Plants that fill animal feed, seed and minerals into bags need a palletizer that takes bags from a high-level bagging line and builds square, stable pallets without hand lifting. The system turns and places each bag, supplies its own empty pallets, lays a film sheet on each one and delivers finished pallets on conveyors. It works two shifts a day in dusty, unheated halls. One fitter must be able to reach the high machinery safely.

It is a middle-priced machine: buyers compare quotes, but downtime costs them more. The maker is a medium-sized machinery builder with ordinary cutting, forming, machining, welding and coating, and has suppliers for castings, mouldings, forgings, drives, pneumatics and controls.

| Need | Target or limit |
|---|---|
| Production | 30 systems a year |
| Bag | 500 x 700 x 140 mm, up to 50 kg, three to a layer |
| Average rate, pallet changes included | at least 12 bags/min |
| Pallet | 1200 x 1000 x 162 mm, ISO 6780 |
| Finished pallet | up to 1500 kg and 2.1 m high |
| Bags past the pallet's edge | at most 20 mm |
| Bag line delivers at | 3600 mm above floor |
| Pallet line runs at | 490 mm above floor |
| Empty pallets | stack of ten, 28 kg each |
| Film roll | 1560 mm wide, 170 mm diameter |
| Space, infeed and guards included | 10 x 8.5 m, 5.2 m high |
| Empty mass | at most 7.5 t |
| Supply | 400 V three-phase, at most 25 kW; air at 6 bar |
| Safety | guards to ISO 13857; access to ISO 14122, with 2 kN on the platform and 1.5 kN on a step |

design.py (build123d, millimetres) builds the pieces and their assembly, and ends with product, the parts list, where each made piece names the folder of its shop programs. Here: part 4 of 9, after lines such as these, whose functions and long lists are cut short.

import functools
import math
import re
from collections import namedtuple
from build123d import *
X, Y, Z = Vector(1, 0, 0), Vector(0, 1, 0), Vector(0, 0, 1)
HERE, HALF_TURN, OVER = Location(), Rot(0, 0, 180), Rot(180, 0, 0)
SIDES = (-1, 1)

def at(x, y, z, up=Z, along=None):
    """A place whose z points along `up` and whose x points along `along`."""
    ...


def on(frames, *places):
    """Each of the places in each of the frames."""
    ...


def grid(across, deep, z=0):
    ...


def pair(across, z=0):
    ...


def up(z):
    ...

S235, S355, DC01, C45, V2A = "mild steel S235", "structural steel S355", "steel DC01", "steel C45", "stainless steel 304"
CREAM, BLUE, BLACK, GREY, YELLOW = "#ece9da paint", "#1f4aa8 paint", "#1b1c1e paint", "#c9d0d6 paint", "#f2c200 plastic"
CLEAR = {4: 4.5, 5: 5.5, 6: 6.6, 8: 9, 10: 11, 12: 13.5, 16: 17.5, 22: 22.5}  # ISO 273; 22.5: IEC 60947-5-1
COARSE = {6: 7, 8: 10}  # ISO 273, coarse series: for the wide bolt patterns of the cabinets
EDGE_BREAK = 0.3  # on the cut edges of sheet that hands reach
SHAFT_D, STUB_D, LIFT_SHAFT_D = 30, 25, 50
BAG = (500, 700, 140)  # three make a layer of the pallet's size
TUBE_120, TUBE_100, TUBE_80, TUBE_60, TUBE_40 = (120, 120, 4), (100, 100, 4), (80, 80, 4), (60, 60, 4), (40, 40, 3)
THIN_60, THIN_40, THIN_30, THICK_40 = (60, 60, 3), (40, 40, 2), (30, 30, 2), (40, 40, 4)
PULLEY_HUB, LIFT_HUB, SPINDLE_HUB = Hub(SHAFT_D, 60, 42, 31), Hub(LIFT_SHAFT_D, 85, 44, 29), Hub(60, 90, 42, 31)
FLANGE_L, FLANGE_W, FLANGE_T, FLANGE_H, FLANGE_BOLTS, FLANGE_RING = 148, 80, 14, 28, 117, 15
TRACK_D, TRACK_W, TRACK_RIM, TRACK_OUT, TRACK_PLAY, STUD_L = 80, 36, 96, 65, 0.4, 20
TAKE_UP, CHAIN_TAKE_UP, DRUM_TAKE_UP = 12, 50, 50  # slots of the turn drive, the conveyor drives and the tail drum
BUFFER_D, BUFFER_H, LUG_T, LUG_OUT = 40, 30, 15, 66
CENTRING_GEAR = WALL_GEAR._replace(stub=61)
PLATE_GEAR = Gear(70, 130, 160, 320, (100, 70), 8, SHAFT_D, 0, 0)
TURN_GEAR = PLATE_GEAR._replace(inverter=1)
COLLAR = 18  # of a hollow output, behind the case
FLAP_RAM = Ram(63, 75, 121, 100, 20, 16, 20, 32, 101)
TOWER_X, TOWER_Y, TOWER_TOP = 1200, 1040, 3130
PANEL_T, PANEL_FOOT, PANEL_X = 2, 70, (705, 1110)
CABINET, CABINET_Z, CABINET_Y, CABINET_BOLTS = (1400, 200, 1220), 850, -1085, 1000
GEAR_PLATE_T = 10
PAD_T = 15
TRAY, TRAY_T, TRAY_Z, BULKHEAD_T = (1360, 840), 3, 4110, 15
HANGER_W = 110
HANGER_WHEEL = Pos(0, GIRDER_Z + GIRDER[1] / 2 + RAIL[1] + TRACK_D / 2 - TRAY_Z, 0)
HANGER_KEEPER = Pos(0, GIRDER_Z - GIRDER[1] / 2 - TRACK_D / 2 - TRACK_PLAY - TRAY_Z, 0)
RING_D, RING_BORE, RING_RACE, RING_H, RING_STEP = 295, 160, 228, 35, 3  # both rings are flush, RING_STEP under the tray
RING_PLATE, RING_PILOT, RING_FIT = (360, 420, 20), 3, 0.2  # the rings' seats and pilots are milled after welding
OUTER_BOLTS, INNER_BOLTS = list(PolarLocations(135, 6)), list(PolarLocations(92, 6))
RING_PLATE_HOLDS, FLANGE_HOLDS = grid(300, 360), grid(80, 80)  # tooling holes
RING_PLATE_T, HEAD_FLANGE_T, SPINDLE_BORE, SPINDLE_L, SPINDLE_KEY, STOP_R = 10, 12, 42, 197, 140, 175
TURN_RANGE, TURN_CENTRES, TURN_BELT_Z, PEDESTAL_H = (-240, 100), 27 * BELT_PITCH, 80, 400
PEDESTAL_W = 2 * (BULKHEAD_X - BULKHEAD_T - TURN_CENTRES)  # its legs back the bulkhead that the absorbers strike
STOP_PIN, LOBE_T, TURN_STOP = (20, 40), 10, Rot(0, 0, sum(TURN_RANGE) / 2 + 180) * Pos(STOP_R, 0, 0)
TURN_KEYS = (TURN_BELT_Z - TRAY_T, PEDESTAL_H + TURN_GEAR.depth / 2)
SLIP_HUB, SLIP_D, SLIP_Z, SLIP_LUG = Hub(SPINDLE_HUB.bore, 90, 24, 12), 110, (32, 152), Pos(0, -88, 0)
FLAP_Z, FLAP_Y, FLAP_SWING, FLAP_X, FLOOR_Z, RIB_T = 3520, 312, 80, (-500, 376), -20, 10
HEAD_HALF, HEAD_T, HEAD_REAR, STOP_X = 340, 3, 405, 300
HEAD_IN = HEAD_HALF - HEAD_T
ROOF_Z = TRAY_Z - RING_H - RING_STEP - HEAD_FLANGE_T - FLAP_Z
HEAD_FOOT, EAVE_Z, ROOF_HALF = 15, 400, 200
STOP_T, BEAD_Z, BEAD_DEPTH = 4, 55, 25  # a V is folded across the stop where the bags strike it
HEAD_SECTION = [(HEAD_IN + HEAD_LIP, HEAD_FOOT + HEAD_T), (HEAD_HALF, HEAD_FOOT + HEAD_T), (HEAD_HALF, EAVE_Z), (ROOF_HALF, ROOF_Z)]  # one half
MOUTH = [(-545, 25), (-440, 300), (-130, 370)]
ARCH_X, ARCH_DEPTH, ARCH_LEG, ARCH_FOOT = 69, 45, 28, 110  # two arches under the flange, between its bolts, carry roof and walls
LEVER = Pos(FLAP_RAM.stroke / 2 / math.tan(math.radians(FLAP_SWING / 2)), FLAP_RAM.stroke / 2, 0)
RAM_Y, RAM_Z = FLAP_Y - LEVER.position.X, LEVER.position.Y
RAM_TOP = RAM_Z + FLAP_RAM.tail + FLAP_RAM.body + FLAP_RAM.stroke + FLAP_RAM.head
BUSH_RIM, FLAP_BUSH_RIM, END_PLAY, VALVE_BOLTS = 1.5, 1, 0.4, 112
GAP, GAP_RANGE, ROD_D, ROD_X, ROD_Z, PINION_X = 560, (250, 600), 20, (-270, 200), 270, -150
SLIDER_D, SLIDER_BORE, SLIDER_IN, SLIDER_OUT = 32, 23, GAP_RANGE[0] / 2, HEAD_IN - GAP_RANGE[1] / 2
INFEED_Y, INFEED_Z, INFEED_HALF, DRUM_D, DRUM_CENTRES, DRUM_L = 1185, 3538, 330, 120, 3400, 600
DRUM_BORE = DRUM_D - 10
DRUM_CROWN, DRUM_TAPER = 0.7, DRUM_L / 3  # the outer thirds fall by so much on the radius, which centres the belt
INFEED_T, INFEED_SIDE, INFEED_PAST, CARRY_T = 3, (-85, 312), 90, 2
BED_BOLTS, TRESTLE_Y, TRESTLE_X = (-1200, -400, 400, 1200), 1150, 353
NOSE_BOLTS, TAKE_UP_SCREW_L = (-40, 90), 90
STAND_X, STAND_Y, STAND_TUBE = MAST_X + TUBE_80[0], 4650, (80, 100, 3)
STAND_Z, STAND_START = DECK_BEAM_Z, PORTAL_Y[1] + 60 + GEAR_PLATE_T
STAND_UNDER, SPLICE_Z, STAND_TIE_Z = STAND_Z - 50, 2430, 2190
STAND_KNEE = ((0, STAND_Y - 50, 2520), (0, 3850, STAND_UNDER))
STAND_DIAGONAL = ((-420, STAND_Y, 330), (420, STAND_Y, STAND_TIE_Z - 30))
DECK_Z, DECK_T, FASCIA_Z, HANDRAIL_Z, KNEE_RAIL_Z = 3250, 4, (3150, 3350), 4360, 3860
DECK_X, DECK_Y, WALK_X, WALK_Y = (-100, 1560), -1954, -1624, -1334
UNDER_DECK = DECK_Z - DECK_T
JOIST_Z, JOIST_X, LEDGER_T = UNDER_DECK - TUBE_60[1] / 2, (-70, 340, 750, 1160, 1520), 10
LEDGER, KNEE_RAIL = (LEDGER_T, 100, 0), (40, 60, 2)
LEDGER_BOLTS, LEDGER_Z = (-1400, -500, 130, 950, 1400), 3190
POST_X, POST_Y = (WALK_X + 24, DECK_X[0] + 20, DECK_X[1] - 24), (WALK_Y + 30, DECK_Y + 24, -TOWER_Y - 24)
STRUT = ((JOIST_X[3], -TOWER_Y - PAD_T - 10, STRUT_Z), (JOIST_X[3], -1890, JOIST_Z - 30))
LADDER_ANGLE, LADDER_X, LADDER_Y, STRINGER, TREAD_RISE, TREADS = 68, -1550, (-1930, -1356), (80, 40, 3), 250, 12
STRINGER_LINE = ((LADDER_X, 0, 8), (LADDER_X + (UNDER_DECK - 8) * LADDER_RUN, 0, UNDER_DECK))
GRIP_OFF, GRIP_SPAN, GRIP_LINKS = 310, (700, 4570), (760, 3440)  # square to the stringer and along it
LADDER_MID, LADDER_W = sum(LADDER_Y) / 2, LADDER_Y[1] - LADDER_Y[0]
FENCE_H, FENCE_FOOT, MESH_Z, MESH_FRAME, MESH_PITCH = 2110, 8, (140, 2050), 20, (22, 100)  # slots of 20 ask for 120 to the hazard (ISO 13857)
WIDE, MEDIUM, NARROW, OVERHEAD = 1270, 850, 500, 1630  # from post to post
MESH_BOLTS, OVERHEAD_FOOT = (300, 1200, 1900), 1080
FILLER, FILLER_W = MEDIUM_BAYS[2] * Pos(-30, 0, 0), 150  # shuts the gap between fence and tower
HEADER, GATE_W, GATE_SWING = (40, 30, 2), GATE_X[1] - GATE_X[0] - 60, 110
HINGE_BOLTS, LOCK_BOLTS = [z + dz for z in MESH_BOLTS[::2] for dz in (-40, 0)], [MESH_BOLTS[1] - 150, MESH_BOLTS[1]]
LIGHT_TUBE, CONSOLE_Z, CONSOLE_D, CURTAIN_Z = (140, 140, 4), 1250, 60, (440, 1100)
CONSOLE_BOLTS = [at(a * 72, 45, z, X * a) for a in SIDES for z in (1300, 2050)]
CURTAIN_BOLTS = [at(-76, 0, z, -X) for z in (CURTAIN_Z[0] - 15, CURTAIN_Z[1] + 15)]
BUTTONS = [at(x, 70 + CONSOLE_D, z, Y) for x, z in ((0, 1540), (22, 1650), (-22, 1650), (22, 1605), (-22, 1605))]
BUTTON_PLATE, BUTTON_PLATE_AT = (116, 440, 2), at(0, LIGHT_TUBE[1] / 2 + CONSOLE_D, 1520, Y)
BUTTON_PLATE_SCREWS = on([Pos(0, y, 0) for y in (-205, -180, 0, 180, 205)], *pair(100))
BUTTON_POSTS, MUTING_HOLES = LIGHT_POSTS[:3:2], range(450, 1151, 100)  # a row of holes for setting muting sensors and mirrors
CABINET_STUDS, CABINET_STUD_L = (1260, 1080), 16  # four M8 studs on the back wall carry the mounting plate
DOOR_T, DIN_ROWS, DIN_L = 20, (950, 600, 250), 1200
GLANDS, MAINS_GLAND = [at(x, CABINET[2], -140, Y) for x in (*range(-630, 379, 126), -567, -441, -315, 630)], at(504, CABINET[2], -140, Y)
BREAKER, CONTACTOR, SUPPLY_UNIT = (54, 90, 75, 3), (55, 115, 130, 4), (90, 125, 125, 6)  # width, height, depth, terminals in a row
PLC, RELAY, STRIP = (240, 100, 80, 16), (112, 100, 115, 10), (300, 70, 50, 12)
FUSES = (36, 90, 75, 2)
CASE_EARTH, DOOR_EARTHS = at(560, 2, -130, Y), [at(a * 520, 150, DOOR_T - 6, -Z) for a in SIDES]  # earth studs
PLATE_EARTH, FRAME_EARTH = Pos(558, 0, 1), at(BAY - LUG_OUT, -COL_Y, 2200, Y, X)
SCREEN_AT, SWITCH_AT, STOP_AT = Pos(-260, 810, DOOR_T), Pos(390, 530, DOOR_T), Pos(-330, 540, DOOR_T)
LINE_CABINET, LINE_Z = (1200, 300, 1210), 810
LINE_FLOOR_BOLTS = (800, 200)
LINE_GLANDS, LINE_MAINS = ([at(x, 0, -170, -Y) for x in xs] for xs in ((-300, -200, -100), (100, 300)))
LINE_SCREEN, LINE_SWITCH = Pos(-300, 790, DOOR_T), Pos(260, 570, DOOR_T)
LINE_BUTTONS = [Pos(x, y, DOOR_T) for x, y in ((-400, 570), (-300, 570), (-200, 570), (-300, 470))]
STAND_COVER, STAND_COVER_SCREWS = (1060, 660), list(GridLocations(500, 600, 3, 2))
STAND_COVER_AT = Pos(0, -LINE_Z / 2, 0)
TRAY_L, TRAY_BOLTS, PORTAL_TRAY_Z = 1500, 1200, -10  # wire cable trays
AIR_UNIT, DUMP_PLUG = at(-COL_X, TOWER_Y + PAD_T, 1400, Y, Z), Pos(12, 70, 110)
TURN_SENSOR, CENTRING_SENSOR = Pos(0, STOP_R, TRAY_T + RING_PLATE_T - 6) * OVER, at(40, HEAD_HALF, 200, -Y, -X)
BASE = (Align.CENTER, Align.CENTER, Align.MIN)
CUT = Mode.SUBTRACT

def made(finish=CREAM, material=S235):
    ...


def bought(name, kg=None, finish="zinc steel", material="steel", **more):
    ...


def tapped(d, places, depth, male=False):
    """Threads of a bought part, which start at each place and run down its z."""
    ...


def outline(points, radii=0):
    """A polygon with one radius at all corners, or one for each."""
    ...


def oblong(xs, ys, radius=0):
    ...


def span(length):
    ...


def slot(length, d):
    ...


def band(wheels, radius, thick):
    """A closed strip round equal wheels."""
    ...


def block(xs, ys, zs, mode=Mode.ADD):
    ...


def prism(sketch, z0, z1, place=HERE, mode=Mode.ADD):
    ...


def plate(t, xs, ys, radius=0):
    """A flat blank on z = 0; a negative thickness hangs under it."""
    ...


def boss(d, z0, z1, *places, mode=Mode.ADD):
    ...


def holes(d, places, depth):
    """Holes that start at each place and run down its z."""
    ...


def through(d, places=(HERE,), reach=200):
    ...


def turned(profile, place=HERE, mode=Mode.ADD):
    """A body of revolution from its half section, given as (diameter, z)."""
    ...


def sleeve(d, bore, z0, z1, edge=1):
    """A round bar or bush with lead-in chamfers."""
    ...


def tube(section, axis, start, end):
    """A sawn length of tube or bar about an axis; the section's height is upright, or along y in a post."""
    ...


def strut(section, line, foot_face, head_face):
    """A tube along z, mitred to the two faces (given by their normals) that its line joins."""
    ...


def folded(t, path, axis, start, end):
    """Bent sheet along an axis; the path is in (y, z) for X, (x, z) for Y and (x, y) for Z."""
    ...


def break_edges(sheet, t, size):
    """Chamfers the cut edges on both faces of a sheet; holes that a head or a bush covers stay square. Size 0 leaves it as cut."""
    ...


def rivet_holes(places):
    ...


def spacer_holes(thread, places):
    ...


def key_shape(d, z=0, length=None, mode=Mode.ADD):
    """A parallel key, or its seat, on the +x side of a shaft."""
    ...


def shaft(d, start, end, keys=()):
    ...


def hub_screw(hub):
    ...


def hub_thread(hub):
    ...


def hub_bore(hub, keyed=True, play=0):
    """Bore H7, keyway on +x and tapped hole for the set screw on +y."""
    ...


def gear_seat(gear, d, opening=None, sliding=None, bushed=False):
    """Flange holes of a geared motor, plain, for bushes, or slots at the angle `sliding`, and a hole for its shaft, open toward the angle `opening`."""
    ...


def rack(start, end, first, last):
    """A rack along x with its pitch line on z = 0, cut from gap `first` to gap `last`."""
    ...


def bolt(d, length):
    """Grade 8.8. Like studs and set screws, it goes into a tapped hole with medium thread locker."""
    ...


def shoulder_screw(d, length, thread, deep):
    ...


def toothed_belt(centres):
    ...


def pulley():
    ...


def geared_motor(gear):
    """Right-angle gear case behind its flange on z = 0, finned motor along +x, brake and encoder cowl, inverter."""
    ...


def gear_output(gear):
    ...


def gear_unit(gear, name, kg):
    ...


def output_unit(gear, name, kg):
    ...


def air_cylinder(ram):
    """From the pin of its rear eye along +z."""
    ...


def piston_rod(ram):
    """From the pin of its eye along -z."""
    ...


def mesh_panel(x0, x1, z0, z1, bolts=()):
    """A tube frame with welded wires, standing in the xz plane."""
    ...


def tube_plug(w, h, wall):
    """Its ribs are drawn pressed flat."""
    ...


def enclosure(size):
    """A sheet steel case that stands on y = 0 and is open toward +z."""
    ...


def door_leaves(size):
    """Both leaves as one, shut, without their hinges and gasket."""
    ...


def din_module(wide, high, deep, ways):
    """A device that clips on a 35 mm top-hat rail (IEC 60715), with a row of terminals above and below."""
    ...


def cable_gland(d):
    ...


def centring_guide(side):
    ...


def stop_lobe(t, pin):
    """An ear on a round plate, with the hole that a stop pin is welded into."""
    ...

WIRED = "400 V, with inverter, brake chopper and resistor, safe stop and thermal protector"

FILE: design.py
@made(BLUE)
def make_ring_plate():
    with BuildPart() as part:
        seat = -TRAY_T - RING_STEP
        prism(oblong(span(RING_PLATE[0]), span(RING_PLATE[1]), 20), RING_PLATE_T - RING_PLATE[2], RING_PLATE_T)
        holes(RING_D + RING_FIT, [up(seat)], 10)
        through(RING_RACE + 6)
        through(CLEAR[10], OUTER_BOLTS)
        through(STOP_PIN[0] + 0.2, [TURN_STOP])
        through(18, [TURN_SENSOR])
        through(CLEAR[6], RING_PLATE_HOLDS)
    return part.part


@made(BLUE)
def make_hanger():
    with BuildPart() as part:
        top = HANGER_WHEEL.position.Y + 30
        corners = [(-HANGER_W / 2, TRAY_T), (HANGER_W / 2, TRAY_T), (HANGER_W / 2, 160), (30, top), (-30, top), (-HANGER_W / 2, 160)]
        prism(outline(corners, [0, 0, 0, 20, 20, 0]), -STUD_L, 0)
        through(16, [HANGER_WHEEL, HANGER_KEEPER])
    return part.part


@made(BLUE)
def make_carriage_tab(edge=EDGE_BREAK):
    with BuildPart() as part:
        prism(outline([(0, 60), (0, -190), (120, -190), (350, -70), (350, 60)], 6), 0, TRAY_T)
        break_edges(part, TRAY_T, edge)
    return part.part


@made(BLUE)
def make_pedestal_leg():
    with BuildPart() as part:
        plate(5, span(PEDESTAL_W), (5, PEDESTAL_H - TRAY_T))
    return part.part


@made(BLUE)
def make_pedestal_top():
    with BuildPart() as part:
        plate(5, span(PEDESTAL_W), span(210), 4)
        gear_seat(TURN_GEAR, 44, 180, sliding=0)
    return part.part


@made(BLUE)
def make_stop_pin():
    with BuildPart() as part:
        sleeve(STOP_PIN[0], 0, 0, STOP_PIN[1])
    return part.part


@made("blackened steel", C45)
def make_turn_shaft():
    with BuildPart() as part:
        shaft(SHAFT_D, 1, PEDESTAL_H - TRAY_T + TURN_GEAR.depth + COLLAR, TURN_KEYS)
    return part.part


@bought("timing belt T20, 32 wide, steel cords, 1480 long", 0.4, "#d8d8d0 plastic", "rubber", flexible=True)
def make_turn_belt():
    with BuildPart() as part:
        toothed_belt(TURN_CENTRES)
    return part.part


TURN_MOTOR = f"bevel geared motor 0.55 kW, 25:1, brake, encoder, {WIRED}"


@gear_unit(TURN_GEAR, TURN_MOTOR, 20)
def make_turn_motor():
    with BuildPart() as part:
        geared_motor(TURN_GEAR)
    return part.part


@output_unit(TURN_GEAR, TURN_MOTOR, 1.4)
def make_turn_output():
    with BuildPart() as part:
        gear_output(TURN_GEAR)
    return part.part


SLEWING_RING = "bolted crossed roller bearing 160 x 295 x 35, sealed, static 173 kN"


@bought(SLEWING_RING, 7, "steel", threads=tapped(10, OUTER_BOLTS, RING_H))
def make_outer_ring():
    with BuildPart() as part:
        sleeve(RING_D, RING_RACE + 0.1, -RING_H, 0)
        through(10, OUTER_BOLTS)
    return part.part


@bought(SLEWING_RING, 5, "steel", threads=tapped(10, INNER_BOLTS, RING_H))
def make_inner_ring():
    with BuildPart() as part:
        sleeve(RING_RACE, RING_BORE, -RING_H, 0)
        through(10, INNER_BOLTS)
    return part.part


# ---------------------------------------------------------------- head
@made(BLUE)
def make_head_body(edge=EDGE_BREAK):
    with BuildPart() as part:
        folded(HEAD_T, HEAD_SECTION + [(-y, z) for y, z in HEAD_SECTION[::-1]], X, MOUTH[0][0], HEAD_REAR)
        prism(outline(MOUTH + [(MOUTH[2][0], 600), (-600, 600), (-600, MOUTH[0][1])]), -400, 400, at(0, 0, 0, -Y), CUT)
        holes(SPINDLE_BORE + 4, [up(ROOF_Z)], 10)
        holes(CLEAR[10], on(up(ROOF_Z), *INNER_BOLTS), 10)
        through(CLEAR[8], [at(x, 0, ROD_Z, Y) for x in ROD_X], 400)
        through(22, [at(120, 0, 80, Y)], 400)
        through(22, [CENTRING_SENSOR], 10)
        break_edges(part, HEAD_T, edge)
    return part.part


@made(BLUE)
def make_head_flange():
    with BuildPart() as part:
        boss(RING_RACE - 8, 0, HEAD_FLANGE_T)
        boss(RING_BORE - RING_FIT, 0, HEAD_FLANGE_T + RING_PILOT)
        stop_lobe(LOBE_T, Pos(STOP_R, 0, 0))
        through(SPINDLE_HUB.bore + 0.2)
        through(CLEAR[10], INNER_BOLTS)
        through(CLEAR[6], FLANGE_HOLDS)
    return part.part


@made(BLUE, S355)
def make_spindle():
    with BuildPart() as part:
        sleeve(SPINDLE_HUB.bore, SPINDLE_BORE, 0, SPINDLE_L)
        key_shape(SPINDLE_HUB.bore, SPINDLE_KEY, mode=CUT)
    return part.part


@bought("round-ended low shaft key 18 x 7 x 50, C45, DIN 6885-3", 0.046, "steel")
def make_spindle_key():
    with BuildPart() as part:
        key_shape(SPINDLE_HUB.bore)
    return part.part


ROTARY_JOINT = "slip ring, 12 ways, 400 V 20 A, with rotary union for air G3/8, IP54"


@bought(ROTARY_JOINT, 0.9, "aluminium", "aluminium", threads=hub_thread(SLIP_HUB))
def make_slip_ring_rotor():
    with BuildPart() as part:
        boss(SLIP_HUB.d, 0, SLIP_Z[0] - 0.2)
        boss(SLIP_HUB.bore, 0, SLIP_Z[1] - 10.2)
        boss(SLIP_HUB.bore, 0, SLIP_HUB.end, mode=CUT)
        holes(8, [hub_screw(SLIP_HUB)], SLIP_HUB.d / 2)
    return part.part


@bought(ROTARY_JOINT, 1.6, "anodised aluminium", "aluminium")
def make_slip_ring_stator():
    with BuildPart() as part:
        sleeve(SLIP_D, 0, *SLIP_Z, 2)
        prism(oblong(span(30), (SLIP_LUG.position.Y - 12, 0), 4), SLIP_Z[0], SLIP_Z[0] + 6)
        boss(SLIP_HUB.bore + 0.1, 0, SLIP_Z[1] - 10, mode=CUT)
        through(CLEAR[6], [SLIP_LUG])
    return part.part


@bought("timing pulley T20, 20 teeth, 32 mm belt, bore 60, keyway 18", 1.2, "aluminium", "aluminium", threads=hub_thread(SPINDLE_HUB))
def make_spindle_pulley():
    with BuildPart() as part:
        pulley()
        boss(SPINDLE_HUB.d, 0, SPINDLE_HUB.end)
        hub_bore(SPINDLE_HUB)
    return part.part


@made(BLUE)
def make_bag_stop():
    with BuildPart() as part:
        bead = [(BEAD_Z - BEAD_DEPTH, 0), (BEAD_Z, BEAD_DEPTH), (BEAD_Z + BEAD_DEPTH, 0)]
        folded(STOP_T, [(FLOOR_Z + 8, 0), *bead, (390, 0)], X, -HEAD_IN, HEAD_IN)
        through(CLEAR[6], on(Pos(0, 200, 0), *pair(VALVE_BOLTS)))
    return part.part


@made(BLUE)
def make_ram_bar():
    """An arch that is welded to roof and walls. The rear one carries the flaps' cylinders; two more lie under the flange."""
    with BuildPart() as part:
        eave = EAVE_Z - HEAD_T * math.tan(math.pi / 8) - RAM_TOP
        top, foot, ear = ROOF_Z - HEAD_T - RAM_TOP, ARCH_FOOT - RAM_TOP, 24
        leg, jamb, soffit = HEAD_IN - ARCH_LEG, RAM_Y - ear, top - ARCH_DEPTH
        inside = [(jamb + ear - soffit, soffit), (jamb, ear), (jamb, -ear), (leg, -ear), (leg, foot + 90), (HEAD_IN - RIB_T, foot)]
        half = inside + [(HEAD_IN, foot), (HEAD_IN, eave), (HEAD_IN + eave - top, top)]
        radii = [40, 40, 6, 15, 0, 0, 0, 6, 6]
        prism(outline(half + [(-y, z) for y, z in half[::-1]], radii + radii[::-1]), 0, RIB_T)
        through(12, pair(2 * RAM_Y))
    return part.part


@made(BLUE)
def make_centring_bridge():
    with BuildPart() as part:
        plate(6, span(110), span(2 * HEAD_IN))
        gear_seat(CENTRING_GEAR, 30, 180)
    return part.part


@made(BLUE)
def make_hinge_lug():
    with BuildPart() as part:
        plate(-LUG_T, (-22, HEAD_IN - FLAP_Y), (-18, 60), 0)
        through(10)
    return part.part


@made("stainless steel", V2A)
def make_flap():
    with BuildPart() as part:
        tip = FLAP_Y - 3
        folded(2, [(tip, FLOOR_Z - 25), (tip, FLOOR_Z), (12, FLOOR_Z), (12, FLOOR_Z - 25)], Z, *span(FLAP_X[1] - FLAP_X[0]))
    return part.part


@made("stainless steel", V2A)
def make_flap_spine():
    with BuildPart() as part:
        tube(THIN_30, Z, *span(FLAP_X[1] - FLAP_X[0]))
    return part.part


FLAP_RIB = [(-17, -8), (0, -56), (220, -56), (FLAP_Y - 3, -46), (FLAP_Y - 3, FLOOR_Z), (40, FLOOR_Z)]


@made("stainless steel", V2A)
def make_mouth_rib():
    with BuildPart() as part:
        prism(outline(FLAP_RIB + [(14, 12)]), *span(RIB_T))
        boss(40, *span(RIB_T))
        through(14)
    return part.part


@made("stainless steel", V2A)
def make_lever_rib():
    with BuildPart() as part:
        x, y, _ = LEVER.position
        prism(outline(FLAP_RIB + [(x + 14, y - 6), (x - 9, y + 12), (-11, 15)]), *span(RIB_T))
        boss(40, *span(RIB_T))
        boss(32, *span(RIB_T), LEVER)
        through(14)
        through(12, [LEVER])
    return part.part


@bought("PTFE-lined steel collar bush 12 x 14 x 9, ISO 3547", 0.004, "steel")
def make_flap_bush():
    with BuildPart() as part:
        turned([(12.05, 0), (20, 0), (20, FLAP_BUSH_RIM), (14.05, FLAP_BUSH_RIM), (14.05, 9), (12.05, 9)])
    return part.part


@bought("shoulder screw 12 x 12, M10, ISO 7379, 12.9", 0.03, "blackened steel", threads=tapped(10, [HERE], 16, True))
def make_flap_pin():
    with BuildPart() as part:
        shoulder_screw(12, 12, 10, 16)
    return part.part


@bought("shoulder screw 16 x 20, M12, ISO 7379, 12.9", 0.08, "blackened steel", threads=tapped(12, [HERE], 18, True))
def make_eye_pin():
    with BuildPart() as part:
        shoulder_screw(FLAP_RAM.pin, FLAP_RAM.seat, 12, 18)
    return part.part


FLAPPER = "ISO air cylinder 63 x 100 with eyes and end sensors, 1870 N at 6 bar"


@bought(FLAPPER, 1.9, "anodised aluminium", "aluminium")
def make_flap_cylinder():
    with BuildPart() as part:
        air_cylinder(FLAP_RAM)
    return part.part


@bought(FLAPPER, 0.9, "chrome")
def make_flap_rod():
    with BuildPart() as part:
        piston_rod(FLAP_RAM)
    return part.part


@bought("valve terminal with CANopen node and coil drivers, four twin 3/2 solenoid valves 24 V 2 W, sensor inputs", 0.7, "anodised aluminium", "aluminium")
def make_valve_block():
    with BuildPart() as part:
        plate(12, span(VALVE_BOLTS + 20), span(70), 3)
        with Locations(up(12)), GridLocations(22, 1, 4, 1):
            Box(19, 90, 32, align=BASE)
        through(CLEAR[6], pair(VALVE_BOLTS))
        holes(16, pair(VALVE_BOLTS, 12), 4)
    return part.part


@made("stainless steel", V2A)
def make_front_guide():
    with BuildPart() as part:
        centring_guide(-1)
    return part.part


@made("stainless steel", V2A)
def make_rear_guide():
    with BuildPart() as part:
        centring_guide(1)
    return part.part


@made("stainless steel", V2A)
def make_guide_slider():
    with BuildPart() as part:
        sleeve(SLIDER_D, SLIDER_BORE, BUSH_RIM - SLIDER_IN, SLIDER_OUT - BUSH_RIM)
    return part.part


@bought("PTFE-lined steel collar bush 20 x 23 x 21.5, ISO 3547", 0.02, "steel")
def make_slider_bush():
    with BuildPart() as part:
        turned([(ROD_D + 0.1, 0), (30, 0), (30, BUSH_RIM), (SLIDER_BORE + 0.06, BUSH_RIM), (SLIDER_BORE + 0.06, 21.5), (ROD_D + 0.1, 21.5)])
    return part.part


@bought("hardened and ground shaft 20 h6 x 674, ends tapped M8", 1.6, "chrome", threads=tapped(8, on([HERE, OVER], up(HEAD_IN)), 22))
def make_guide_rod():
    with BuildPart() as part:
        sleeve(ROD_D, 0, -HEAD_IN, HEAD_IN)
        holes(8, on([HERE, OVER], up(HEAD_IN)), 22)
    return part.part


@made("stainless steel", V2A)
def make_centring_rack():
    with BuildPart() as part:
        rack(-47, GAP / 2, -4, 19)
    return part.part


CENTRING_MOTOR = f"worm geared motor 0.37 kW, 25:1, brake, encoder, {WIRED}"


@gear_unit(CENTRING_GEAR, CENTRING_MOTOR, 12)
def make_centring_motor():
    with BuildPart() as part:
        geared_motor(CENTRING_GEAR)
    return part.part


@output_unit(CENTRING_GEAR, CENTRING_MOTOR, 1.5)
def make_centring_output():
    with BuildPart() as part:
        gear_output(CENTRING_GEAR)
    return part.part


# ---------------------------------------------------------------- infeed belt
@made(BLUE)
def make_infeed_side(edge=EDGE_BREAK):
    with BuildPart() as part:
        low, high = INFEED_SIDE
        folded(INFEED_T, [(40, low + INFEED_T), (0, low + INFEED_T), (0, high - INFEED_T), (30, high - INFEED_T)], Y, *span(DRUM_CENTRES + 2 * INFEED_PAST))
        for b in SIDES:
            drum = at(0, b * DRUM_CENTRES / 2, 0, X, Y * b)
            for z, d in ((0, 40), (-FLANGE_BOLTS / 2, CLEAR[12]), (FLANGE_BOLTS / 2, CLEAR[12])):
                prism(slot(DRUM_TAKE_UP + 10, d), -5, 5, drum * Pos(DRUM_TAKE_UP / 2 - 5, z, 0), CUT)
            through(CLEAR[8], on(drum, *grid(*PLATE_GEAR.bolts)), 5)
            through(CLEAR[8], [at(0, b * (DRUM_CENTRES / 2 - y), 200, X) for y in NOSE_BOLTS], 5)
            through(22, [at(0, b * (DRUM_CENTRES / 2 - 700), 130, X)], 5)
        through(CLEAR[8], [at(0, y, 36, X) for y in BED_BOLTS] + [Pos(TRESTLE_X - INFEED_HALF, b * TRESTLE_Y, low) for b in SIDES], 5)
        break_edges(part, INFEED_T, edge)
    return part.part


@made("zinc steel", "galvanised steel DX51D")
def make_infeed_bed():
    with BuildPart() as part:
        half, top = INFEED_HALF - INFEED_T, DRUM_D / 2
        folded(INFEED_T, [(half, 18), (half, top), (-half, top), (-half, 18)], Y, *span(DRUM_CENTRES - 160))
        through(CLEAR[8], [at(0, y, 36, X) for y in BED_BOLTS], 400)
    return part.part


@made("stainless steel", V2A)
def make_nose_guide(edge=EDGE_BREAK):
    with BuildPart() as part:
        prism(outline([(-190, 70), (130, 70), (130, 300), (-60, 360), (-190, 360)], 10), 0, 2)
        through(CLEAR[8], [Pos(y, 200, 0) for y in NOSE_BOLTS])
        break_edges(part, 2, edge)
    return part.part


@made(BLUE)
def make_take_up_lug():
    with BuildPart() as part:
        plate(-LUG_T, span(40), (-14, 20))
        through(10)
    return part.part


@made("zinc steel")
def make_drum_shell():
    with BuildPart() as part:
        half = [(DRUM_D, DRUM_L / 2 - DRUM_TAPER), (DRUM_D - 2 * DRUM_CROWN, DRUM_L / 2), (DRUM_BORE, DRUM_L / 2)]
        turned(half + [(d, -z) for d, z in half[::-1]])
    return part.part


@made("zinc steel")
def make_drum_disc():
    with BuildPart() as part:
        boss(DRUM_D + 6, -4, 4)
        through(SHAFT_D + 0.2)
        through(10, [Pos(36, 0, 0)])  # vent
    return part.part


@made("zinc steel", S355)
def make_drive_drum_shaft():
    with BuildPart() as part:
        shaft(SHAFT_D, -INFEED_HALF - 45, INFEED_HALF + PLATE_GEAR.depth + COLLAR, [INFEED_HALF + PLATE_GEAR.depth / 2])
    return part.part


@made("zinc steel", S355)
def make_tail_drum_shaft():
    with BuildPart() as part:
        shaft(SHAFT_D, *span(2 * INFEED_HALF + 90))
    return part.part


@bought("fabric conveyor belt 595 wide, 7180 long, with a wire hook joint", 10, "black rubber", "rubber", flexible=True)
def make_infeed_belt():
    with BuildPart() as part:
        prism(band([(0, 0), (DRUM_CENTRES, 0)], (DRUM_D + CARRY_T) / 2, CARRY_T), *span(DRUM_L - 5))
    return part.part


INFEED_MOTOR = f"bevel geared motor 0.75 kW, 6:1, {WIRED}"


@gear_unit(PLATE_GEAR, INFEED_MOTOR, 20)
def make_infeed_motor():
    with BuildPart() as part:
        geared_motor(PLATE_GEAR)
    return part.part


@output_unit(PLATE_GEAR, INFEED_MOTOR, 1.4)
def make_infeed_output():
    with BuildPart() as part:
        gear_output(PLATE_GEAR)
    return part.part


@bought("filled bag", 25, "white plastic", "PP", prop=True)
def make_bag():
    with BuildPart() as part:
        plate(BAG[2], span(BAG[0]), span(BAG[1]))
        fillet(part.edges(), 60)
    return part.part


@made()
def make_stand_beam():
    with BuildPart() as part:
        tube(STAND_TUBE, Y, 0, STAND_Y + 50 - STAND_START)
    return part.part


@made()
def make_stand_end():
    with BuildPart() as part:
        plate(GEAR_PLATE_T, span(164), span(120), 4)
        through(CLEAR[12], pair(124))
    return part.part


@made()
def make_trestle_post():
    """Two more carry the bridge's rear absorbers."""
    with BuildPart() as part:
        tube(TUBE_60, Z, 40, INFEED_Z + INFEED_SIDE[0] - LUG_T - STAND_Z)
    return part.part


@made()
def make_stand_head():
    with BuildPart() as part:
        tube(TUBE_100, Z, 10, STAND_UNDER - SPLICE_Z)
    return part.part


@made()
def make_stand_knee():
    with BuildPart() as part:
        strut(TUBE_60, STAND_KNEE, Y, Z)
    return part.part


@made()
def make_stand_leg():
    with BuildPart() as part:
        tube(TUBE_100, Z, 10, SPLICE_Z - 10)
    return part.part


@made()
def make_stand_tie():
    with BuildPart() as part:
        tube(TUBE_60, X, *span(2 * STAND_X - TUBE_100[0]))
    return part.part


@made()
def make_stand_diagonal():
    with BuildPart() as part:
        strut(TUBE_40, STAND_DIAGONAL, Z, Z)
    return part.part


# ---------------------------------------------------------------- platform and ladder
@made()
def make_ledger():
    with BuildPart() as part:
        tube(LEDGER, X, WALK_X + DECK_T, DECK_X[1] - DECK_T)
        through(CLEAR[12], [at(x, 0, LEDGER_Z - UNDER_DECK + 50, Y) for x in LEDGER_BOLTS])
    return part.part


JOIST_L = -TOWER_Y - LEDGER_T - DECK_Y - DECK_T


@made()
def make_joist():
    """All are drilled alike; the ladder is bolted to the first."""
    with BuildPart() as part:
        tube(TUBE_60, Y, 0, JOIST_L)
        spacer_holes(10, [at(0, LADDER_MID + y - DECK_Y - DECK_T, -6, X) for y in span(360)])
    return part.part


@made()
def make_deck(edge=EDGE_BREAK):
    with BuildPart() as part:
        plate(-DECK_T, (0, DECK_X[1] - DECK_X[0] - DECK_T), (0, JOIST_L + LEDGER_T))
        break_edges(part, DECK_T, edge)
    return part.part


@made()
def make_front_fascia(edge=EDGE_BREAK):
    with BuildPart() as part:
        plate(DECK_T, (0, DECK_X[1] - DECK_X[0]), (0, FASCIA_Z[1] - FASCIA_Z[0]))
        break_edges(part, DECK_T, edge)
    return part.part


@made()
def make_end_fascia(edge=EDGE_BREAK):
    with BuildPart() as part:
        plate(DECK_T, (0, JOIST_L + LEDGER_T), (0, FASCIA_Z[1] - FASCIA_Z[0]))
        break_edges(part, DECK_T, edge)
    return part.part


@made()
def make_walkway(edge=EDGE_BREAK):
    with BuildPart() as part:
        folded(DECK_T, [(0, 114), (0, 0), (-TOWER_Y - WALK_Y, 0)], X, WALK_X + DECK_T - DECK_X[0], 0)
        break_edges(part, DECK_T, edge)
    return part.part


@made()
def make_walkway_end(edge=EDGE_BREAK):
    with BuildPart() as part:
        prism(outline([(0, 114), (0, 0), (-TOWER_Y - WALK_Y - 20, -100), (-TOWER_Y - WALK_Y, -100), (-TOWER_Y - WALK_Y, 114)]), 0, DECK_T)
        break_edges(part, DECK_T, edge)
    return part.part


@made()
def make_rail_post():
    with BuildPart() as part:
        tube(TUBE_40, Z, 0, HANDRAIL_Z - 20 - DECK_Z)
    return part.part


@made()
def make_walkway_handrail():
    with BuildPart() as part:
        tube(TUBE_40, X, -60, POST_X[1] - POST_X[0] + 20)
    return part.part


@made()
def make_walkway_knee_rail():
    with BuildPart() as part:
        tube(KNEE_RAIL, X, 20, POST_X[1] - POST_X[0] - 20)
    return part.part


@made()
def make_front_handrail():
    with BuildPart() as part:
        tube(TUBE_40, X, -20, POST_X[2] - POST_X[1] + 20)
    return part.part


@made()
def make_front_knee_rail():
    with BuildPart() as part:
        tube(KNEE_RAIL, X, 20, POST_X[2] - POST_X[1] - 20)
    return part.part


@made()
def make_end_rail():
    with BuildPart() as part:
        tube(TUBE_40, Y, 20, POST_Y[2] - POST_Y[1] - 20)
    return part.part


@made()
def make_end_handrail():
    with BuildPart() as part:
        tube(TUBE_40, Y, 20, POST_Y[2] - POST_Y[1] + 20)
    return part.part


@made()
def make_short_rail():
    """Two more are the arms that tow the energy chains."""
    with BuildPart() as part:
        tube(TUBE_40, Y, 20, -TOWER_Y - POST_Y[0] - 1)
    return part.part


@made()
def make_platform_strut():
    with BuildPart() as part:
        strut(TUBE_60, STRUT, Y, Z)
    return part.part


@made()
def make_strut_foot():
    with BuildPart() as part:
        plate(10, span(250), span(70), 4)
        through(CLEAR[10], pair(200))
    return part.part


@made()
def make_column_pad():
    with BuildPart() as part:
        plate(-PAD_T, span(250), span(60))
        through(10, pair(200))
    return part.part


@made()
def make_stringer():
    with BuildPart() as part:
        strut(STRINGER, STRINGER_LINE, Z, Z)
    return part.part


@made()
def make_ladder_foot():
    with BuildPart() as part:
        plate(8, (-110, 55), span(60), 5)
        through(CLEAR[12], [Pos(-80, 0, 0)])
    return part.part


@made()
def make_tread(edge=EDGE_BREAK):
    with BuildPart() as part:
        folded(3, [(45, -40), (45, 0), (-45, 0), (-45, -40)], Y, *span(LADDER_W - STRINGER[1]))
        break_edges(part, 3, edge)
    return part.part


@made()
def make_landing(edge=EDGE_BREAK):
    with BuildPart() as part:
        folded(DECK_T, [(0, -70), (0, 0), (-200, 0)], Y, *span(LADDER_W + STRINGER[1]))
        through(CLEAR[10], [at(0, y, -40, X) for y in span(360)])
        break_edges(part, DECK_T, edge)
    return part.part


@made()
def make_ladder_handrail():
    with BuildPart() as part:
        tube(TUBE_40, Z, *GRIP_SPAN)
    return part.part


@made()
def make_handrail_link():
    with BuildPart() as part:
        tube(THIN_30, X, STRINGER[0] / 2, GRIP_OFF - 20)
    return part.part


# ---------------------------------------------------------------- guards
POST_HOLES = on([up(z) * Rot(0, 0, turn) for z in MESH_BOLTS for turn in range(0, 360, 90)], at(30, 0, 0, X))
STOP_STATION = at(-30, 0, 1510, -X, Z)


@made(BLACK)
def make_fence_post():
    """One pattern of holes takes panels, hinges, lock and stop box."""
    with BuildPart() as part:
        tube(THIN_60, Z, FENCE_FOOT, FENCE_H - 4)
        rivet_holes(POST_HOLES + on(STOP_STATION, *pair(100)) + [at(0, -30, z, -Y) for z in HINGE_BOLTS[::2] + LOCK_BOLTS[:1]])
    return part.part


@made(BLACK)
def make_fence_foot():
    with BuildPart() as part:
        plate(FENCE_FOOT, span(140), span(140), 8)
        through(CLEAR[10], grid(100, 100))
    return part.part


@bought("ribbed tube plug 60 x 60", 0.02, "black plastic", "HDPE")
def make_post_plug():
    with BuildPart() as part:
        tube_plug(*THIN_60)
    return part.part


@bought("ribbed tube plug 40 x 40", 0.01, "white plastic", "HDPE")
def make_rail_plug():
    with BuildPart() as part:
        tube_plug(*TUBE_40)
    return part.part


@made(BLACK)
def make_gate_header():
    with BuildPart() as part:
        tube(HEADER, X, *span(GATE_W))
    return part.part


@made(BLACK, DC01)
def make_kick_plate(edge=EDGE_BREAK):
    with BuildPart() as part:
        plate(3, span(2 * WIDE + 60), (15 - MESH_BOLTS[0], 30), 5)
        through(CLEAR[6], [HERE, *pair(2 * WIDE)])
        break_edges(part, 3, edge)
    return part.part


@made(BLACK, DC01)
def make_fence_filler(edge=EDGE_BREAK):
    with BuildPart() as part:
        folded(3, [(0, -20), (0, 60), (-FILLER_W, 60)], Z, *MESH_Z)
        through(CLEAR[6], [at(0, 0, z, X) for z in MESH_BOLTS], 5)
        with Locations(at(-FILLER_W / 2 - 8, 60, sum(MESH_Z) / 2, -Y)), GridLocations(24, 235, 5, 8):
            Box(19, 225, 10, mode=CUT)
        break_edges(part, 3, edge)
    return part.part


@bought("welded mesh guard panel 1210 x 1910, slots 20", 13.5, BLACK)
def make_wide_panel():
    with BuildPart() as part:
        mesh_panel(30, WIDE - 30, *MESH_Z, MESH_BOLTS)
    return part.part


@bought("welded mesh guard panel 790 x 1910, slots 20", 9.5, BLACK)
def make_medium_panel():
    with BuildPart() as part:
        mesh_panel(30, MEDIUM - 30, *MESH_Z, MESH_BOLTS)
    return part.part


@bought("welded mesh guard panel 440 x 1910, slots 20", 7, BLACK)
def make_narrow_panel():
    with BuildPart() as part:
        mesh_panel(30, NARROW - 30, *MESH_Z, MESH_BOLTS)
    return part.part


@bought("welded mesh guard panel 1570 x 970, slots 20", 9, BLACK)
def make_overhead_panel():
    with BuildPart() as part:
        mesh_panel(30, OVERHEAD - 30, OVERHEAD_FOOT, MESH_Z[1], MESH_BOLTS[1:])
    return part.part


MESH_GATE = "welded mesh guard door 1060 x 1910 with two hinges, handle and armature"


@bought(MESH_GATE, 13, BLACK)
def make_gate():
    with BuildPart() as part:
        mesh_panel(0, GATE_W - 20, *MESH_Z)
        for z in MESH_BOLTS[::2]:
            block((0, 10), (-42, 0), (z + 25, z + 65))
            boss(22, z + 25, z + 65, Pos(0, -42, 0))
            boss(10.2, z + 25, z + 65, Pos(0, -42, 0), mode=CUT)
        block((GATE_W - 110, GATE_W - 25), (-35, 0), (960, 1190))  # handle
        block((GATE_W - 40, GATE_W - 25), (-78, -35), (1080, 1170))
        block((GATE_W - 40, GATE_W + 38), (-78, -70), (1080, 1170))  # the armature that the lock's magnet holds
        boss(40, 0, 45, at(GATE_W - 70, -35, 1140, -Y))
    return part.part


@bought(MESH_GATE, 0.25, BLACK)
def make_gate_hinge():
    with BuildPart() as part:
        block((-62, 0), (6, 12), (-60, 25))
        boss(22, -25, 25)
        boss(10, 25, 66)
        boss(16, 65.3, 69)
        through(CLEAR[6], [at(-40, 0, z - MESH_BOLTS[0], Y) for z in HINGE_BOLTS[:2]])
    return part.part


@bought("guard door safety switch with 500 N holding magnet, 2 NC, 24 V", 0.6, "black plastic", "PA6")
def make_gate_switch():
    with BuildPart() as part:
        block(span(40), (-130, -20), (0, 40))
        block(span(40), (-165, 15), (0, 6))
        through(CLEAR[6], [Pos(0, z - MESH_BOLTS[1], 0) for z in LOCK_BOLTS])
    return part.part


STOP_BOX = "emergency stop station 68 x 68, 60 mm head, 2 NC"


@bought(STOP_BOX, 0.15, YELLOW, "PC")
def make_stop_box():
    with BuildPart() as part:
        plate(50, span(76), span(68), 6)
        plate(6, span(120), span(30), 4)
        through(CLEAR[6], pair(100))
    return part.part


@bought(STOP_BOX, 0.04, "red plastic", "PC")
def make_stop_knob():
    with BuildPart() as part:
        turned([(0, 50), (30, 50), (30, 66), (72, 66), (72, 82), (50, 96), (0, 100)])
    return part.part


@made(BLACK)
def make_light_post():
    with BuildPart() as part:
        tube(LIGHT_TUBE, Z, 10, FENCE_H - 4)
        rivet_holes(CONSOLE_BOLTS + CURTAIN_BOLTS + [at(0, LIGHT_TUBE[1] / 2, z, Y) for z in MUTING_HOLES])
    return part.part


@made(BLACK)
def make_light_post_foot():
    with BuildPart() as part:
        plate(10, span(220), span(220), 10)
        through(CLEAR[12], grid(180, 180))
    return part.part


@made(BLACK)
def make_light_post_cap(edge=EDGE_BREAK):
    with BuildPart() as part:
        plate(4, span(LIGHT_TUBE[0]), (-70, 66 + CONSOLE_D), 8)
        break_edges(part, 4, edge)
    return part.part


def console_shell():
    """A channel round the post's head; its sides run out to the post below the face."""
    half, post, face = LIGHT_TUBE[0] / 2 + 2, LIGHT_TUBE[1] / 2, LIGHT_TUBE[1] / 2 + CONSOLE_D
    folded(2, [(half, 20), (half, face), (-half, face), (-half, 20)], Z, CONSOLE_Z - CONSOLE_D, FENCE_H)
    prism(outline([(post, CONSOLE_Z - CONSOLE_D), (face, CONSOLE_Z - CONSOLE_D), (face, CONSOLE_Z), (face - 12, CONSOLE_Z)]), -half, half, at(0, 0, 0, X), CUT)
    holes(CLEAR[6], CONSOLE_BOLTS, 3)


@made(BLACK, DC01)
def make_console(edge=EDGE_BREAK):
    with BuildPart() as part:
        console_shell()
        holes(CLEAR[22], BUTTONS[:1], 3)
        break_edges(part, 2, edge)
    return part.part


@made(BLACK, DC01)
def make_button_console(edge=EDGE_BREAK):
    with BuildPart() as part:
        console_shell()
        prism(oblong(span(BUTTON_PLATE[0] - 34), span(BUTTON_PLATE[1] - 34), 6), -3, 0, BUTTON_PLATE_AT, CUT)
        holes(CLEAR[6], on(BUTTON_PLATE_AT, *BUTTON_PLATE_SCREWS), 3)
        break_edges(part, 2, edge)
    return part.part


@made(BLACK, DC01)
def make_button_plate(edge=EDGE_BREAK):
    with BuildPart() as part:
        plate(BUTTON_PLATE[2], span(BUTTON_PLATE[0]), span(BUTTON_PLATE[1]), 4)
        through(CLEAR[6], BUTTON_PLATE_SCREWS)
        through(CLEAR[22], on(BUTTON_PLATE_AT.inverse(), *BUTTONS))
        break_edges(part, BUTTON_PLATE[2], edge)
    return part.part

@bought("safety light curtain 660, type 4, with muting, 24 V 5 W", 0.9, YELLOW, "aluminium")
def make_light_curtain():
    with BuildPart() as part:
        block((-110, -70), span(40), CURTAIN_Z)
        block((-76, -70), span(30), (CURTAIN_Z[0] - 28, CURTAIN_Z[1] + 28))
        holes(CLEAR[6], CURTAIN_BOLTS, 6)
    return part.part


@bought("industrial push button 22, 1 NO, 24 V", 0.04, "#e8a020 plastic", "PC", threads=tapped(22, [HERE], 14, True))
def make_push_button():
    with BuildPart() as part:
        turned([(0, -40), (19, -40), (19, -14), (22, -14), (22, 0), (29, 0), (29, 10), (22, 12), (0, 12)])
    return part.part


@bought("emergency stop button 22 with yellow collar, 2 NC, 24 V", 0.07, YELLOW, "PC", threads=tapped(22, [HERE], 14, True))
def make_stop_button():
    with BuildPart() as part:
        turned([(0, -40), (19, -40), (19, -14), (22, -14), (22, 0), (70, 0), (70, 2), (28, 2), (28, 20), (40, 20), (40, 30), (0, 34)])
    return part.part


@bought("panel nut M22 x 1.5", 0.004, "black plastic", "PA6", threads=tapped(22, [HERE], 6))
def make_button_nut():
    with BuildPart() as part:
        sleeve(30, 22, -6, 0, 0.5)
    return part.part


SIGNAL_COLUMN = "signal column 60, LED 24 V 6 W"


@bought(SIGNAL_COLUMN, 0.3, "black plastic", "PC")
def make_signal_foot():
    with BuildPart() as part:
        plate(6, span(104), span(48), 8)
        boss(46, 0, 170)
        through(CLEAR[6], pair(84))
    return part.part


@bought(SIGNAL_COLUMN, 0.15, "#2b5cff plastic", "PC")
def make_blue_lamp():
    with BuildPart() as part:
        sleeve(60, 0, 170, 270, 3)
    return part.part


@bought(SIGNAL_COLUMN, 0.15, "red plastic", "PC")
def make_red_lamp():
    with BuildPart() as part:
        sleeve(60, 0, 270, 360, 6)
    return part.part


# ---------------------------------------------------------------- controls
ENCLOSURE, LINE_ENCLOSURE = "two-door steel control cabinet 1400 x 1220 x 220, IP55", "two-door steel control cabinet 1200 x 1210 x 320, IP55"
PLATE_STUDS, FLOOR_BOLTS = on(Pos(0, CABINET[2] / 2, 7 - CABINET[1]), *grid(*CABINET_STUDS)), [at(x, 2, -105, Y) for x in span(CABINET_BOLTS)]
ROOF_BOLTS, LINE_BOLTS = [at(x, CABINET[2] - 2, -65, -Y) for x in span(CABINET_BOLTS)], on(at(0, 2, -LINE_CABINET[1] / 2, Y), *grid(*LINE_FLOOR_BOLTS))


@bought(ENCLOSURE, 44, GREY, threads=tapped(8, on(PLATE_STUDS, up(CABINET_STUD_L)), CABINET_STUD_L, True) + tapped(20, GLANDS, 8) + tapped(32, [MAINS_GLAND], 8))
def make_cabinet():
    with BuildPart() as part:
        enclosure(CABINET)
        boss(24, -5, 0, *PLATE_STUDS)
        boss(8, 0, CABINET_STUD_L, *PLATE_STUDS)
        boss(34, -8, 0, *GLANDS)
        holes(20, GLANDS, 8)
        boss(46, -8, 0, MAINS_GLAND)
        holes(32, [MAINS_GLAND], 8)
        holes(CLEAR[6], FLOOR_BOLTS + ROOF_BOLTS, 2)
        boss(8, 0, 16, CASE_EARTH)
    return part.part


DOOR_SCREWS = on(SCREEN_AT, *pair(380)) + on(SWITCH_AT, *pair(90))


@bought(ENCLOSURE, 28, GREY, threads=tapped(6, DOOR_SCREWS, 6))
def make_cabinet_door():
    with BuildPart() as part:
        door_leaves(CABINET)
        prism(oblong(span(342), span(242)), -10, 0, SCREEN_AT, CUT)
        holes(62, [SWITCH_AT], 10)
        holes(CLEAR[22], [STOP_AT], 10)
        holes(6, DOOR_SCREWS, 10)
    return part.part


@bought("operator panel 15 inch, 24 V 30 W", 3.8, "dark grey plastic", "PC")
def make_touch_screen():
    with BuildPart() as part:
        plate(6, span(400), span(300), 8)
        plate(-50, span(340), span(240))
        block(span(305), span(229), (5, 6), CUT)
        through(CLEAR[6], pair(380))
    return part.part


@bought("lockable main switch, three-pole, 400 V 63 A, with earth terminal", 0.4, "#e86a1c plastic", "PC")
def make_main_switch():
    with BuildPart() as part:
        plate(6, span(110), span(100), 8)
        boss(60, -70, 22)
        block(span(18), span(80), (22, 44))
        through(CLEAR[6], pair(90))
    return part.part


@made("zinc steel", "galvanised steel DX51D")
def make_mounting_plate():
    with BuildPart() as part:
        plate(3, span(1300), span(1120), 4)
        through(COARSE[8], grid(*CABINET_STUDS))
        through(5, [Pos(0, DIN_ROWS[0] - CABINET[2] / 2, 0) * PLATE_EARTH])
        through(5, [Pos(x, y - CABINET[2] / 2, 0) for x in span(DIN_L - 30) for y in DIN_ROWS])
    return part.part


@bought("top-hat rail 35 x 7.5, IEC 60715", 0.4)
def make_din_rail():
    with BuildPart() as part:
        half = [(12.5, 1), (12.5, 7.5), (17.5, 7.5), (17.5, 6.5), (13.5, 6.5), (13.5, 0)]
        prism(outline(half + [(-y, z) for y, z in half[::-1]]), *span(DIN_L), at(0, 0, 0, X))
        through(CLEAR[5], pair(DIN_L - 30) + [PLATE_EARTH])
    return part.part


@bought("three-pole circuit breaker 400 V 20 A", 0.4, "white plastic", "PA6")
def make_breaker():
    with BuildPart() as part:
        din_module(*BREAKER)
    return part.part


@bought("three-pole circuit breaker 400 V 40 A", 0.4, "white plastic", "PA6")
def make_main_breaker():
    with BuildPart() as part:
        din_module(*BREAKER)
    return part.part


@bought("three-pole circuit breaker 400 V 6 A", 0.4, "white plastic", "PA6")
def make_control_breaker():
    with BuildPart() as part:
        din_module(*BREAKER)
    return part.part


@bought("electronic fuse 24 V, four channels of 4 A", 0.15, "grey plastic", "PA6")
def make_fuse_block():
    with BuildPart() as part:
        din_module(*FUSES)
    return part.part


@bought("contactor 400 V 50 A, coil 24 V", 1, "dark grey plastic", "PA6")
def make_contactor():
    with BuildPart() as part:
        din_module(*CONTACTOR)
    return part.part


@bought("rail power supply 400 V to 24 V 20 A", 1.5, "aluminium", "aluminium")
def make_power_supply():
    with BuildPart() as part:
        din_module(*SUPPLY_UNIT)
    return part.part


@bought("programmable controller with CANopen master, 24 V 15 W", 0.9, "dark grey plastic", "PC")
def make_controller():
    with BuildPart() as part:
        din_module(*PLC)
    return part.part


@bought("modular two-channel safety relay with muting, 24 V 6 W", 0.55, YELLOW, "PC")
def make_safety_relay():
    with BuildPart() as part:
        din_module(*RELAY)
    return part.part


@bought("terminal strip, 24 ways, 400 V 57 A, with earth terminals", 0.6, "grey plastic", "PA6")
def make_terminal_strip():
    with BuildPart() as part:
        din_module(*STRIP)
    return part.part


@bought("cable gland M20", 0.02, "grey plastic", "PA6", threads=tapped(20, [HERE], 8, True))
def make_cable_gland():
    with BuildPart() as part:
        cable_gland(20)
    return part.part


@bought("cable gland M32", 0.04, "grey plastic", "PA6", threads=tapped(32, [HERE], 8, True))
def make_mains_gland():
    with BuildPart() as part:
        cable_gland(32)
    return part.part


@bought(LINE_ENCLOSURE, 50, GREY, threads=tapped(20, LINE_GLANDS, 8) + tapped(32, LINE_MAINS, 8))
def make_line_cabinet():
    with BuildPart() as part:
        enclosure(LINE_CABINET)
        boss(34, -8, 0, *LINE_GLANDS)
        holes(20, LINE_GLANDS, 8)
        boss(46, -8, 0, *LINE_MAINS)
        holes(32, LINE_MAINS, 8)
        holes(COARSE[6], LINE_BOLTS, 2)
        boss(8, 0, 16, CASE_EARTH)
    return part.part


LINE_SCREWS = on(LINE_SCREEN, *pair(280)) + on(LINE_SWITCH, *pair(90))


@bought(LINE_ENCLOSURE, 25, GREY, threads=tapped(6, LINE_SCREWS, 6))
def make_line_doors():
    with BuildPart() as part:
        door_leaves(LINE_CABINET)
        holes(62, [LINE_SWITCH, LINE_SCREEN], 10)
        holes(CLEAR[22], LINE_BUTTONS, 10)
        holes(6, LINE_SCREWS, 10)
    return part.part


@bought("operator panel 8 inch, 24 V 12 W", 1.2, "#5f86c4 plastic", "PC")
def make_line_screen():
    with BuildPart() as part:
        plate(6, span(300), span(160), 8)
        plate(18, span(250), span(150), 6)
        through(CLEAR[6], pair(280))
    return part.part


@made()
def make_line_stand(edge=EDGE_BREAK):
    with BuildPart() as part:
        half = LINE_CABINET[0] / 2
        folded(3, [(-half, -LINE_CABINET[1]), (-half, 0), (half, 0), (half, -LINE_CABINET[1])][::-1], Y, 6 - LINE_Z, -6)
        prism(oblong(span(STAND_COVER[0] - 120), span(STAND_COVER[1] - 120), 20), -5, 5, STAND_COVER_AT, CUT)
        rivet_holes(on(STAND_COVER_AT, *STAND_COVER_SCREWS))
        break_edges(part, 3, edge)
    return part.part


@made(material=DC01)
def make_stand_cover(edge=EDGE_BREAK):
    with BuildPart() as part:
        plate(PANEL_T, span(STAND_COVER[0]), span(STAND_COVER[1]), 6)
        through(CLEAR[6], STAND_COVER_SCREWS)
        break_edges(part, PANEL_T, edge)
    return part.part


@made()
def make_line_stand_plate(edge=EDGE_BREAK):
    with BuildPart() as part:
        plate(6, span(LINE_CABINET[0]), (0, LINE_CABINET[1]), 6)
        middle = Pos(0, LINE_CABINET[1] / 2, 0)
        through(6, on(middle, *grid(*LINE_FLOOR_BOLTS)))
        through(CLEAR[12], on(middle, *grid(1100, 200)))  # for anchors
        prism(oblong(span(800), (60, 240), 20), 0, 6, mode=CUT)
        break_edges(part, 6, edge)
    return part.part


@bought("wire cable tray 80 x 80 x 1500", 1.6)
def make_wire_tray():
    with BuildPart() as part:
        with Locations(*[(0, y, z) for y, z in ((8, 2), (-30, 2), (-70, 25), (-70, 55), (-30, 78), (8, 78))]):
            Box(TRAY_L, 4, 4)
        for x in range(-700, 701, 100):
            prism(outline([(10, 3), (-69, 3), (-69, 77), (10, 77), (10, 73), (-65, 73), (-65, 7), (10, 7)]), x + 20, x + 24, at(0, 0, 0, X))
        with Locations(*pair(TRAY_BOLTS)):
            Box(30, 24, 6, align=BASE)
        through(CLEAR[6], pair(TRAY_BOLTS), 10)
    return part.part


@bought("inductive proximity switch M18, 8 mm on all metals, 24 V, M12 plug", 0.06, "chrome", "brass", threads=tapped(18, [HERE], 70, True))
def make_proximity_switch():
    with BuildPart() as part:
        boss(18, -70, 0)
        boss(12, -85, -70)
    return part.part


@bought("diffuse photocell M18, range set up to 1 m, 24 V, M12 plug", 0.05, "black plastic", "PC", threads=tapped(18, [HERE], 40, True))
def make_photocell():
    with BuildPart() as part:
        boss(18, -40, 0)
        boss(12, -55, -40)
    return part.part


@made()
def make_air_plate():
    with BuildPart() as part:
        plate(-PAD_T, (-260, 120), span(60))
        through(6, pair(200) + on(Pos(-190, 0, 0), *pair(VALVE_BOLTS)))
    return part.part


@bought("air service unit G1/2: shut-off valve, filter regulator 6 bar, monitored double dump valve 24 V 3 W", 1.9, "anodised aluminium", "aluminium")
def make_air_service_unit():
    with BuildPart() as part:
        plate(6, span(220), span(60), 4)
        block((-20, 45), span(200), (6, 70))
        boss(56, -85, 85, at(0, 0, 42, X))
        boss(22, -40, 0, DUMP_PLUG)
        through(CLEAR[6], pair(200), 10)
    return part.part


# ---------------------------------------------------------------- bolts and nuts
@bought("ISO4017 M4x8")
def make_bolt_m4x8():
    with BuildPart() as part:
        bolt(4, 8)
    return part.part


@bought("ISO4017 M5x8")
def make_bolt_m5x8():
    with BuildPart() as part:
        bolt(5, 8)
    return part.part


@bought("ISO4017 M5x30")
def make_bolt_m5x30():
    with BuildPart() as part:
        bolt(5, 30)
    return part.part


@bought("ISO4017 M6x12")
def make_bolt_m6x12():
    with BuildPart() as part:
        bolt(6, 12)
    return part.part
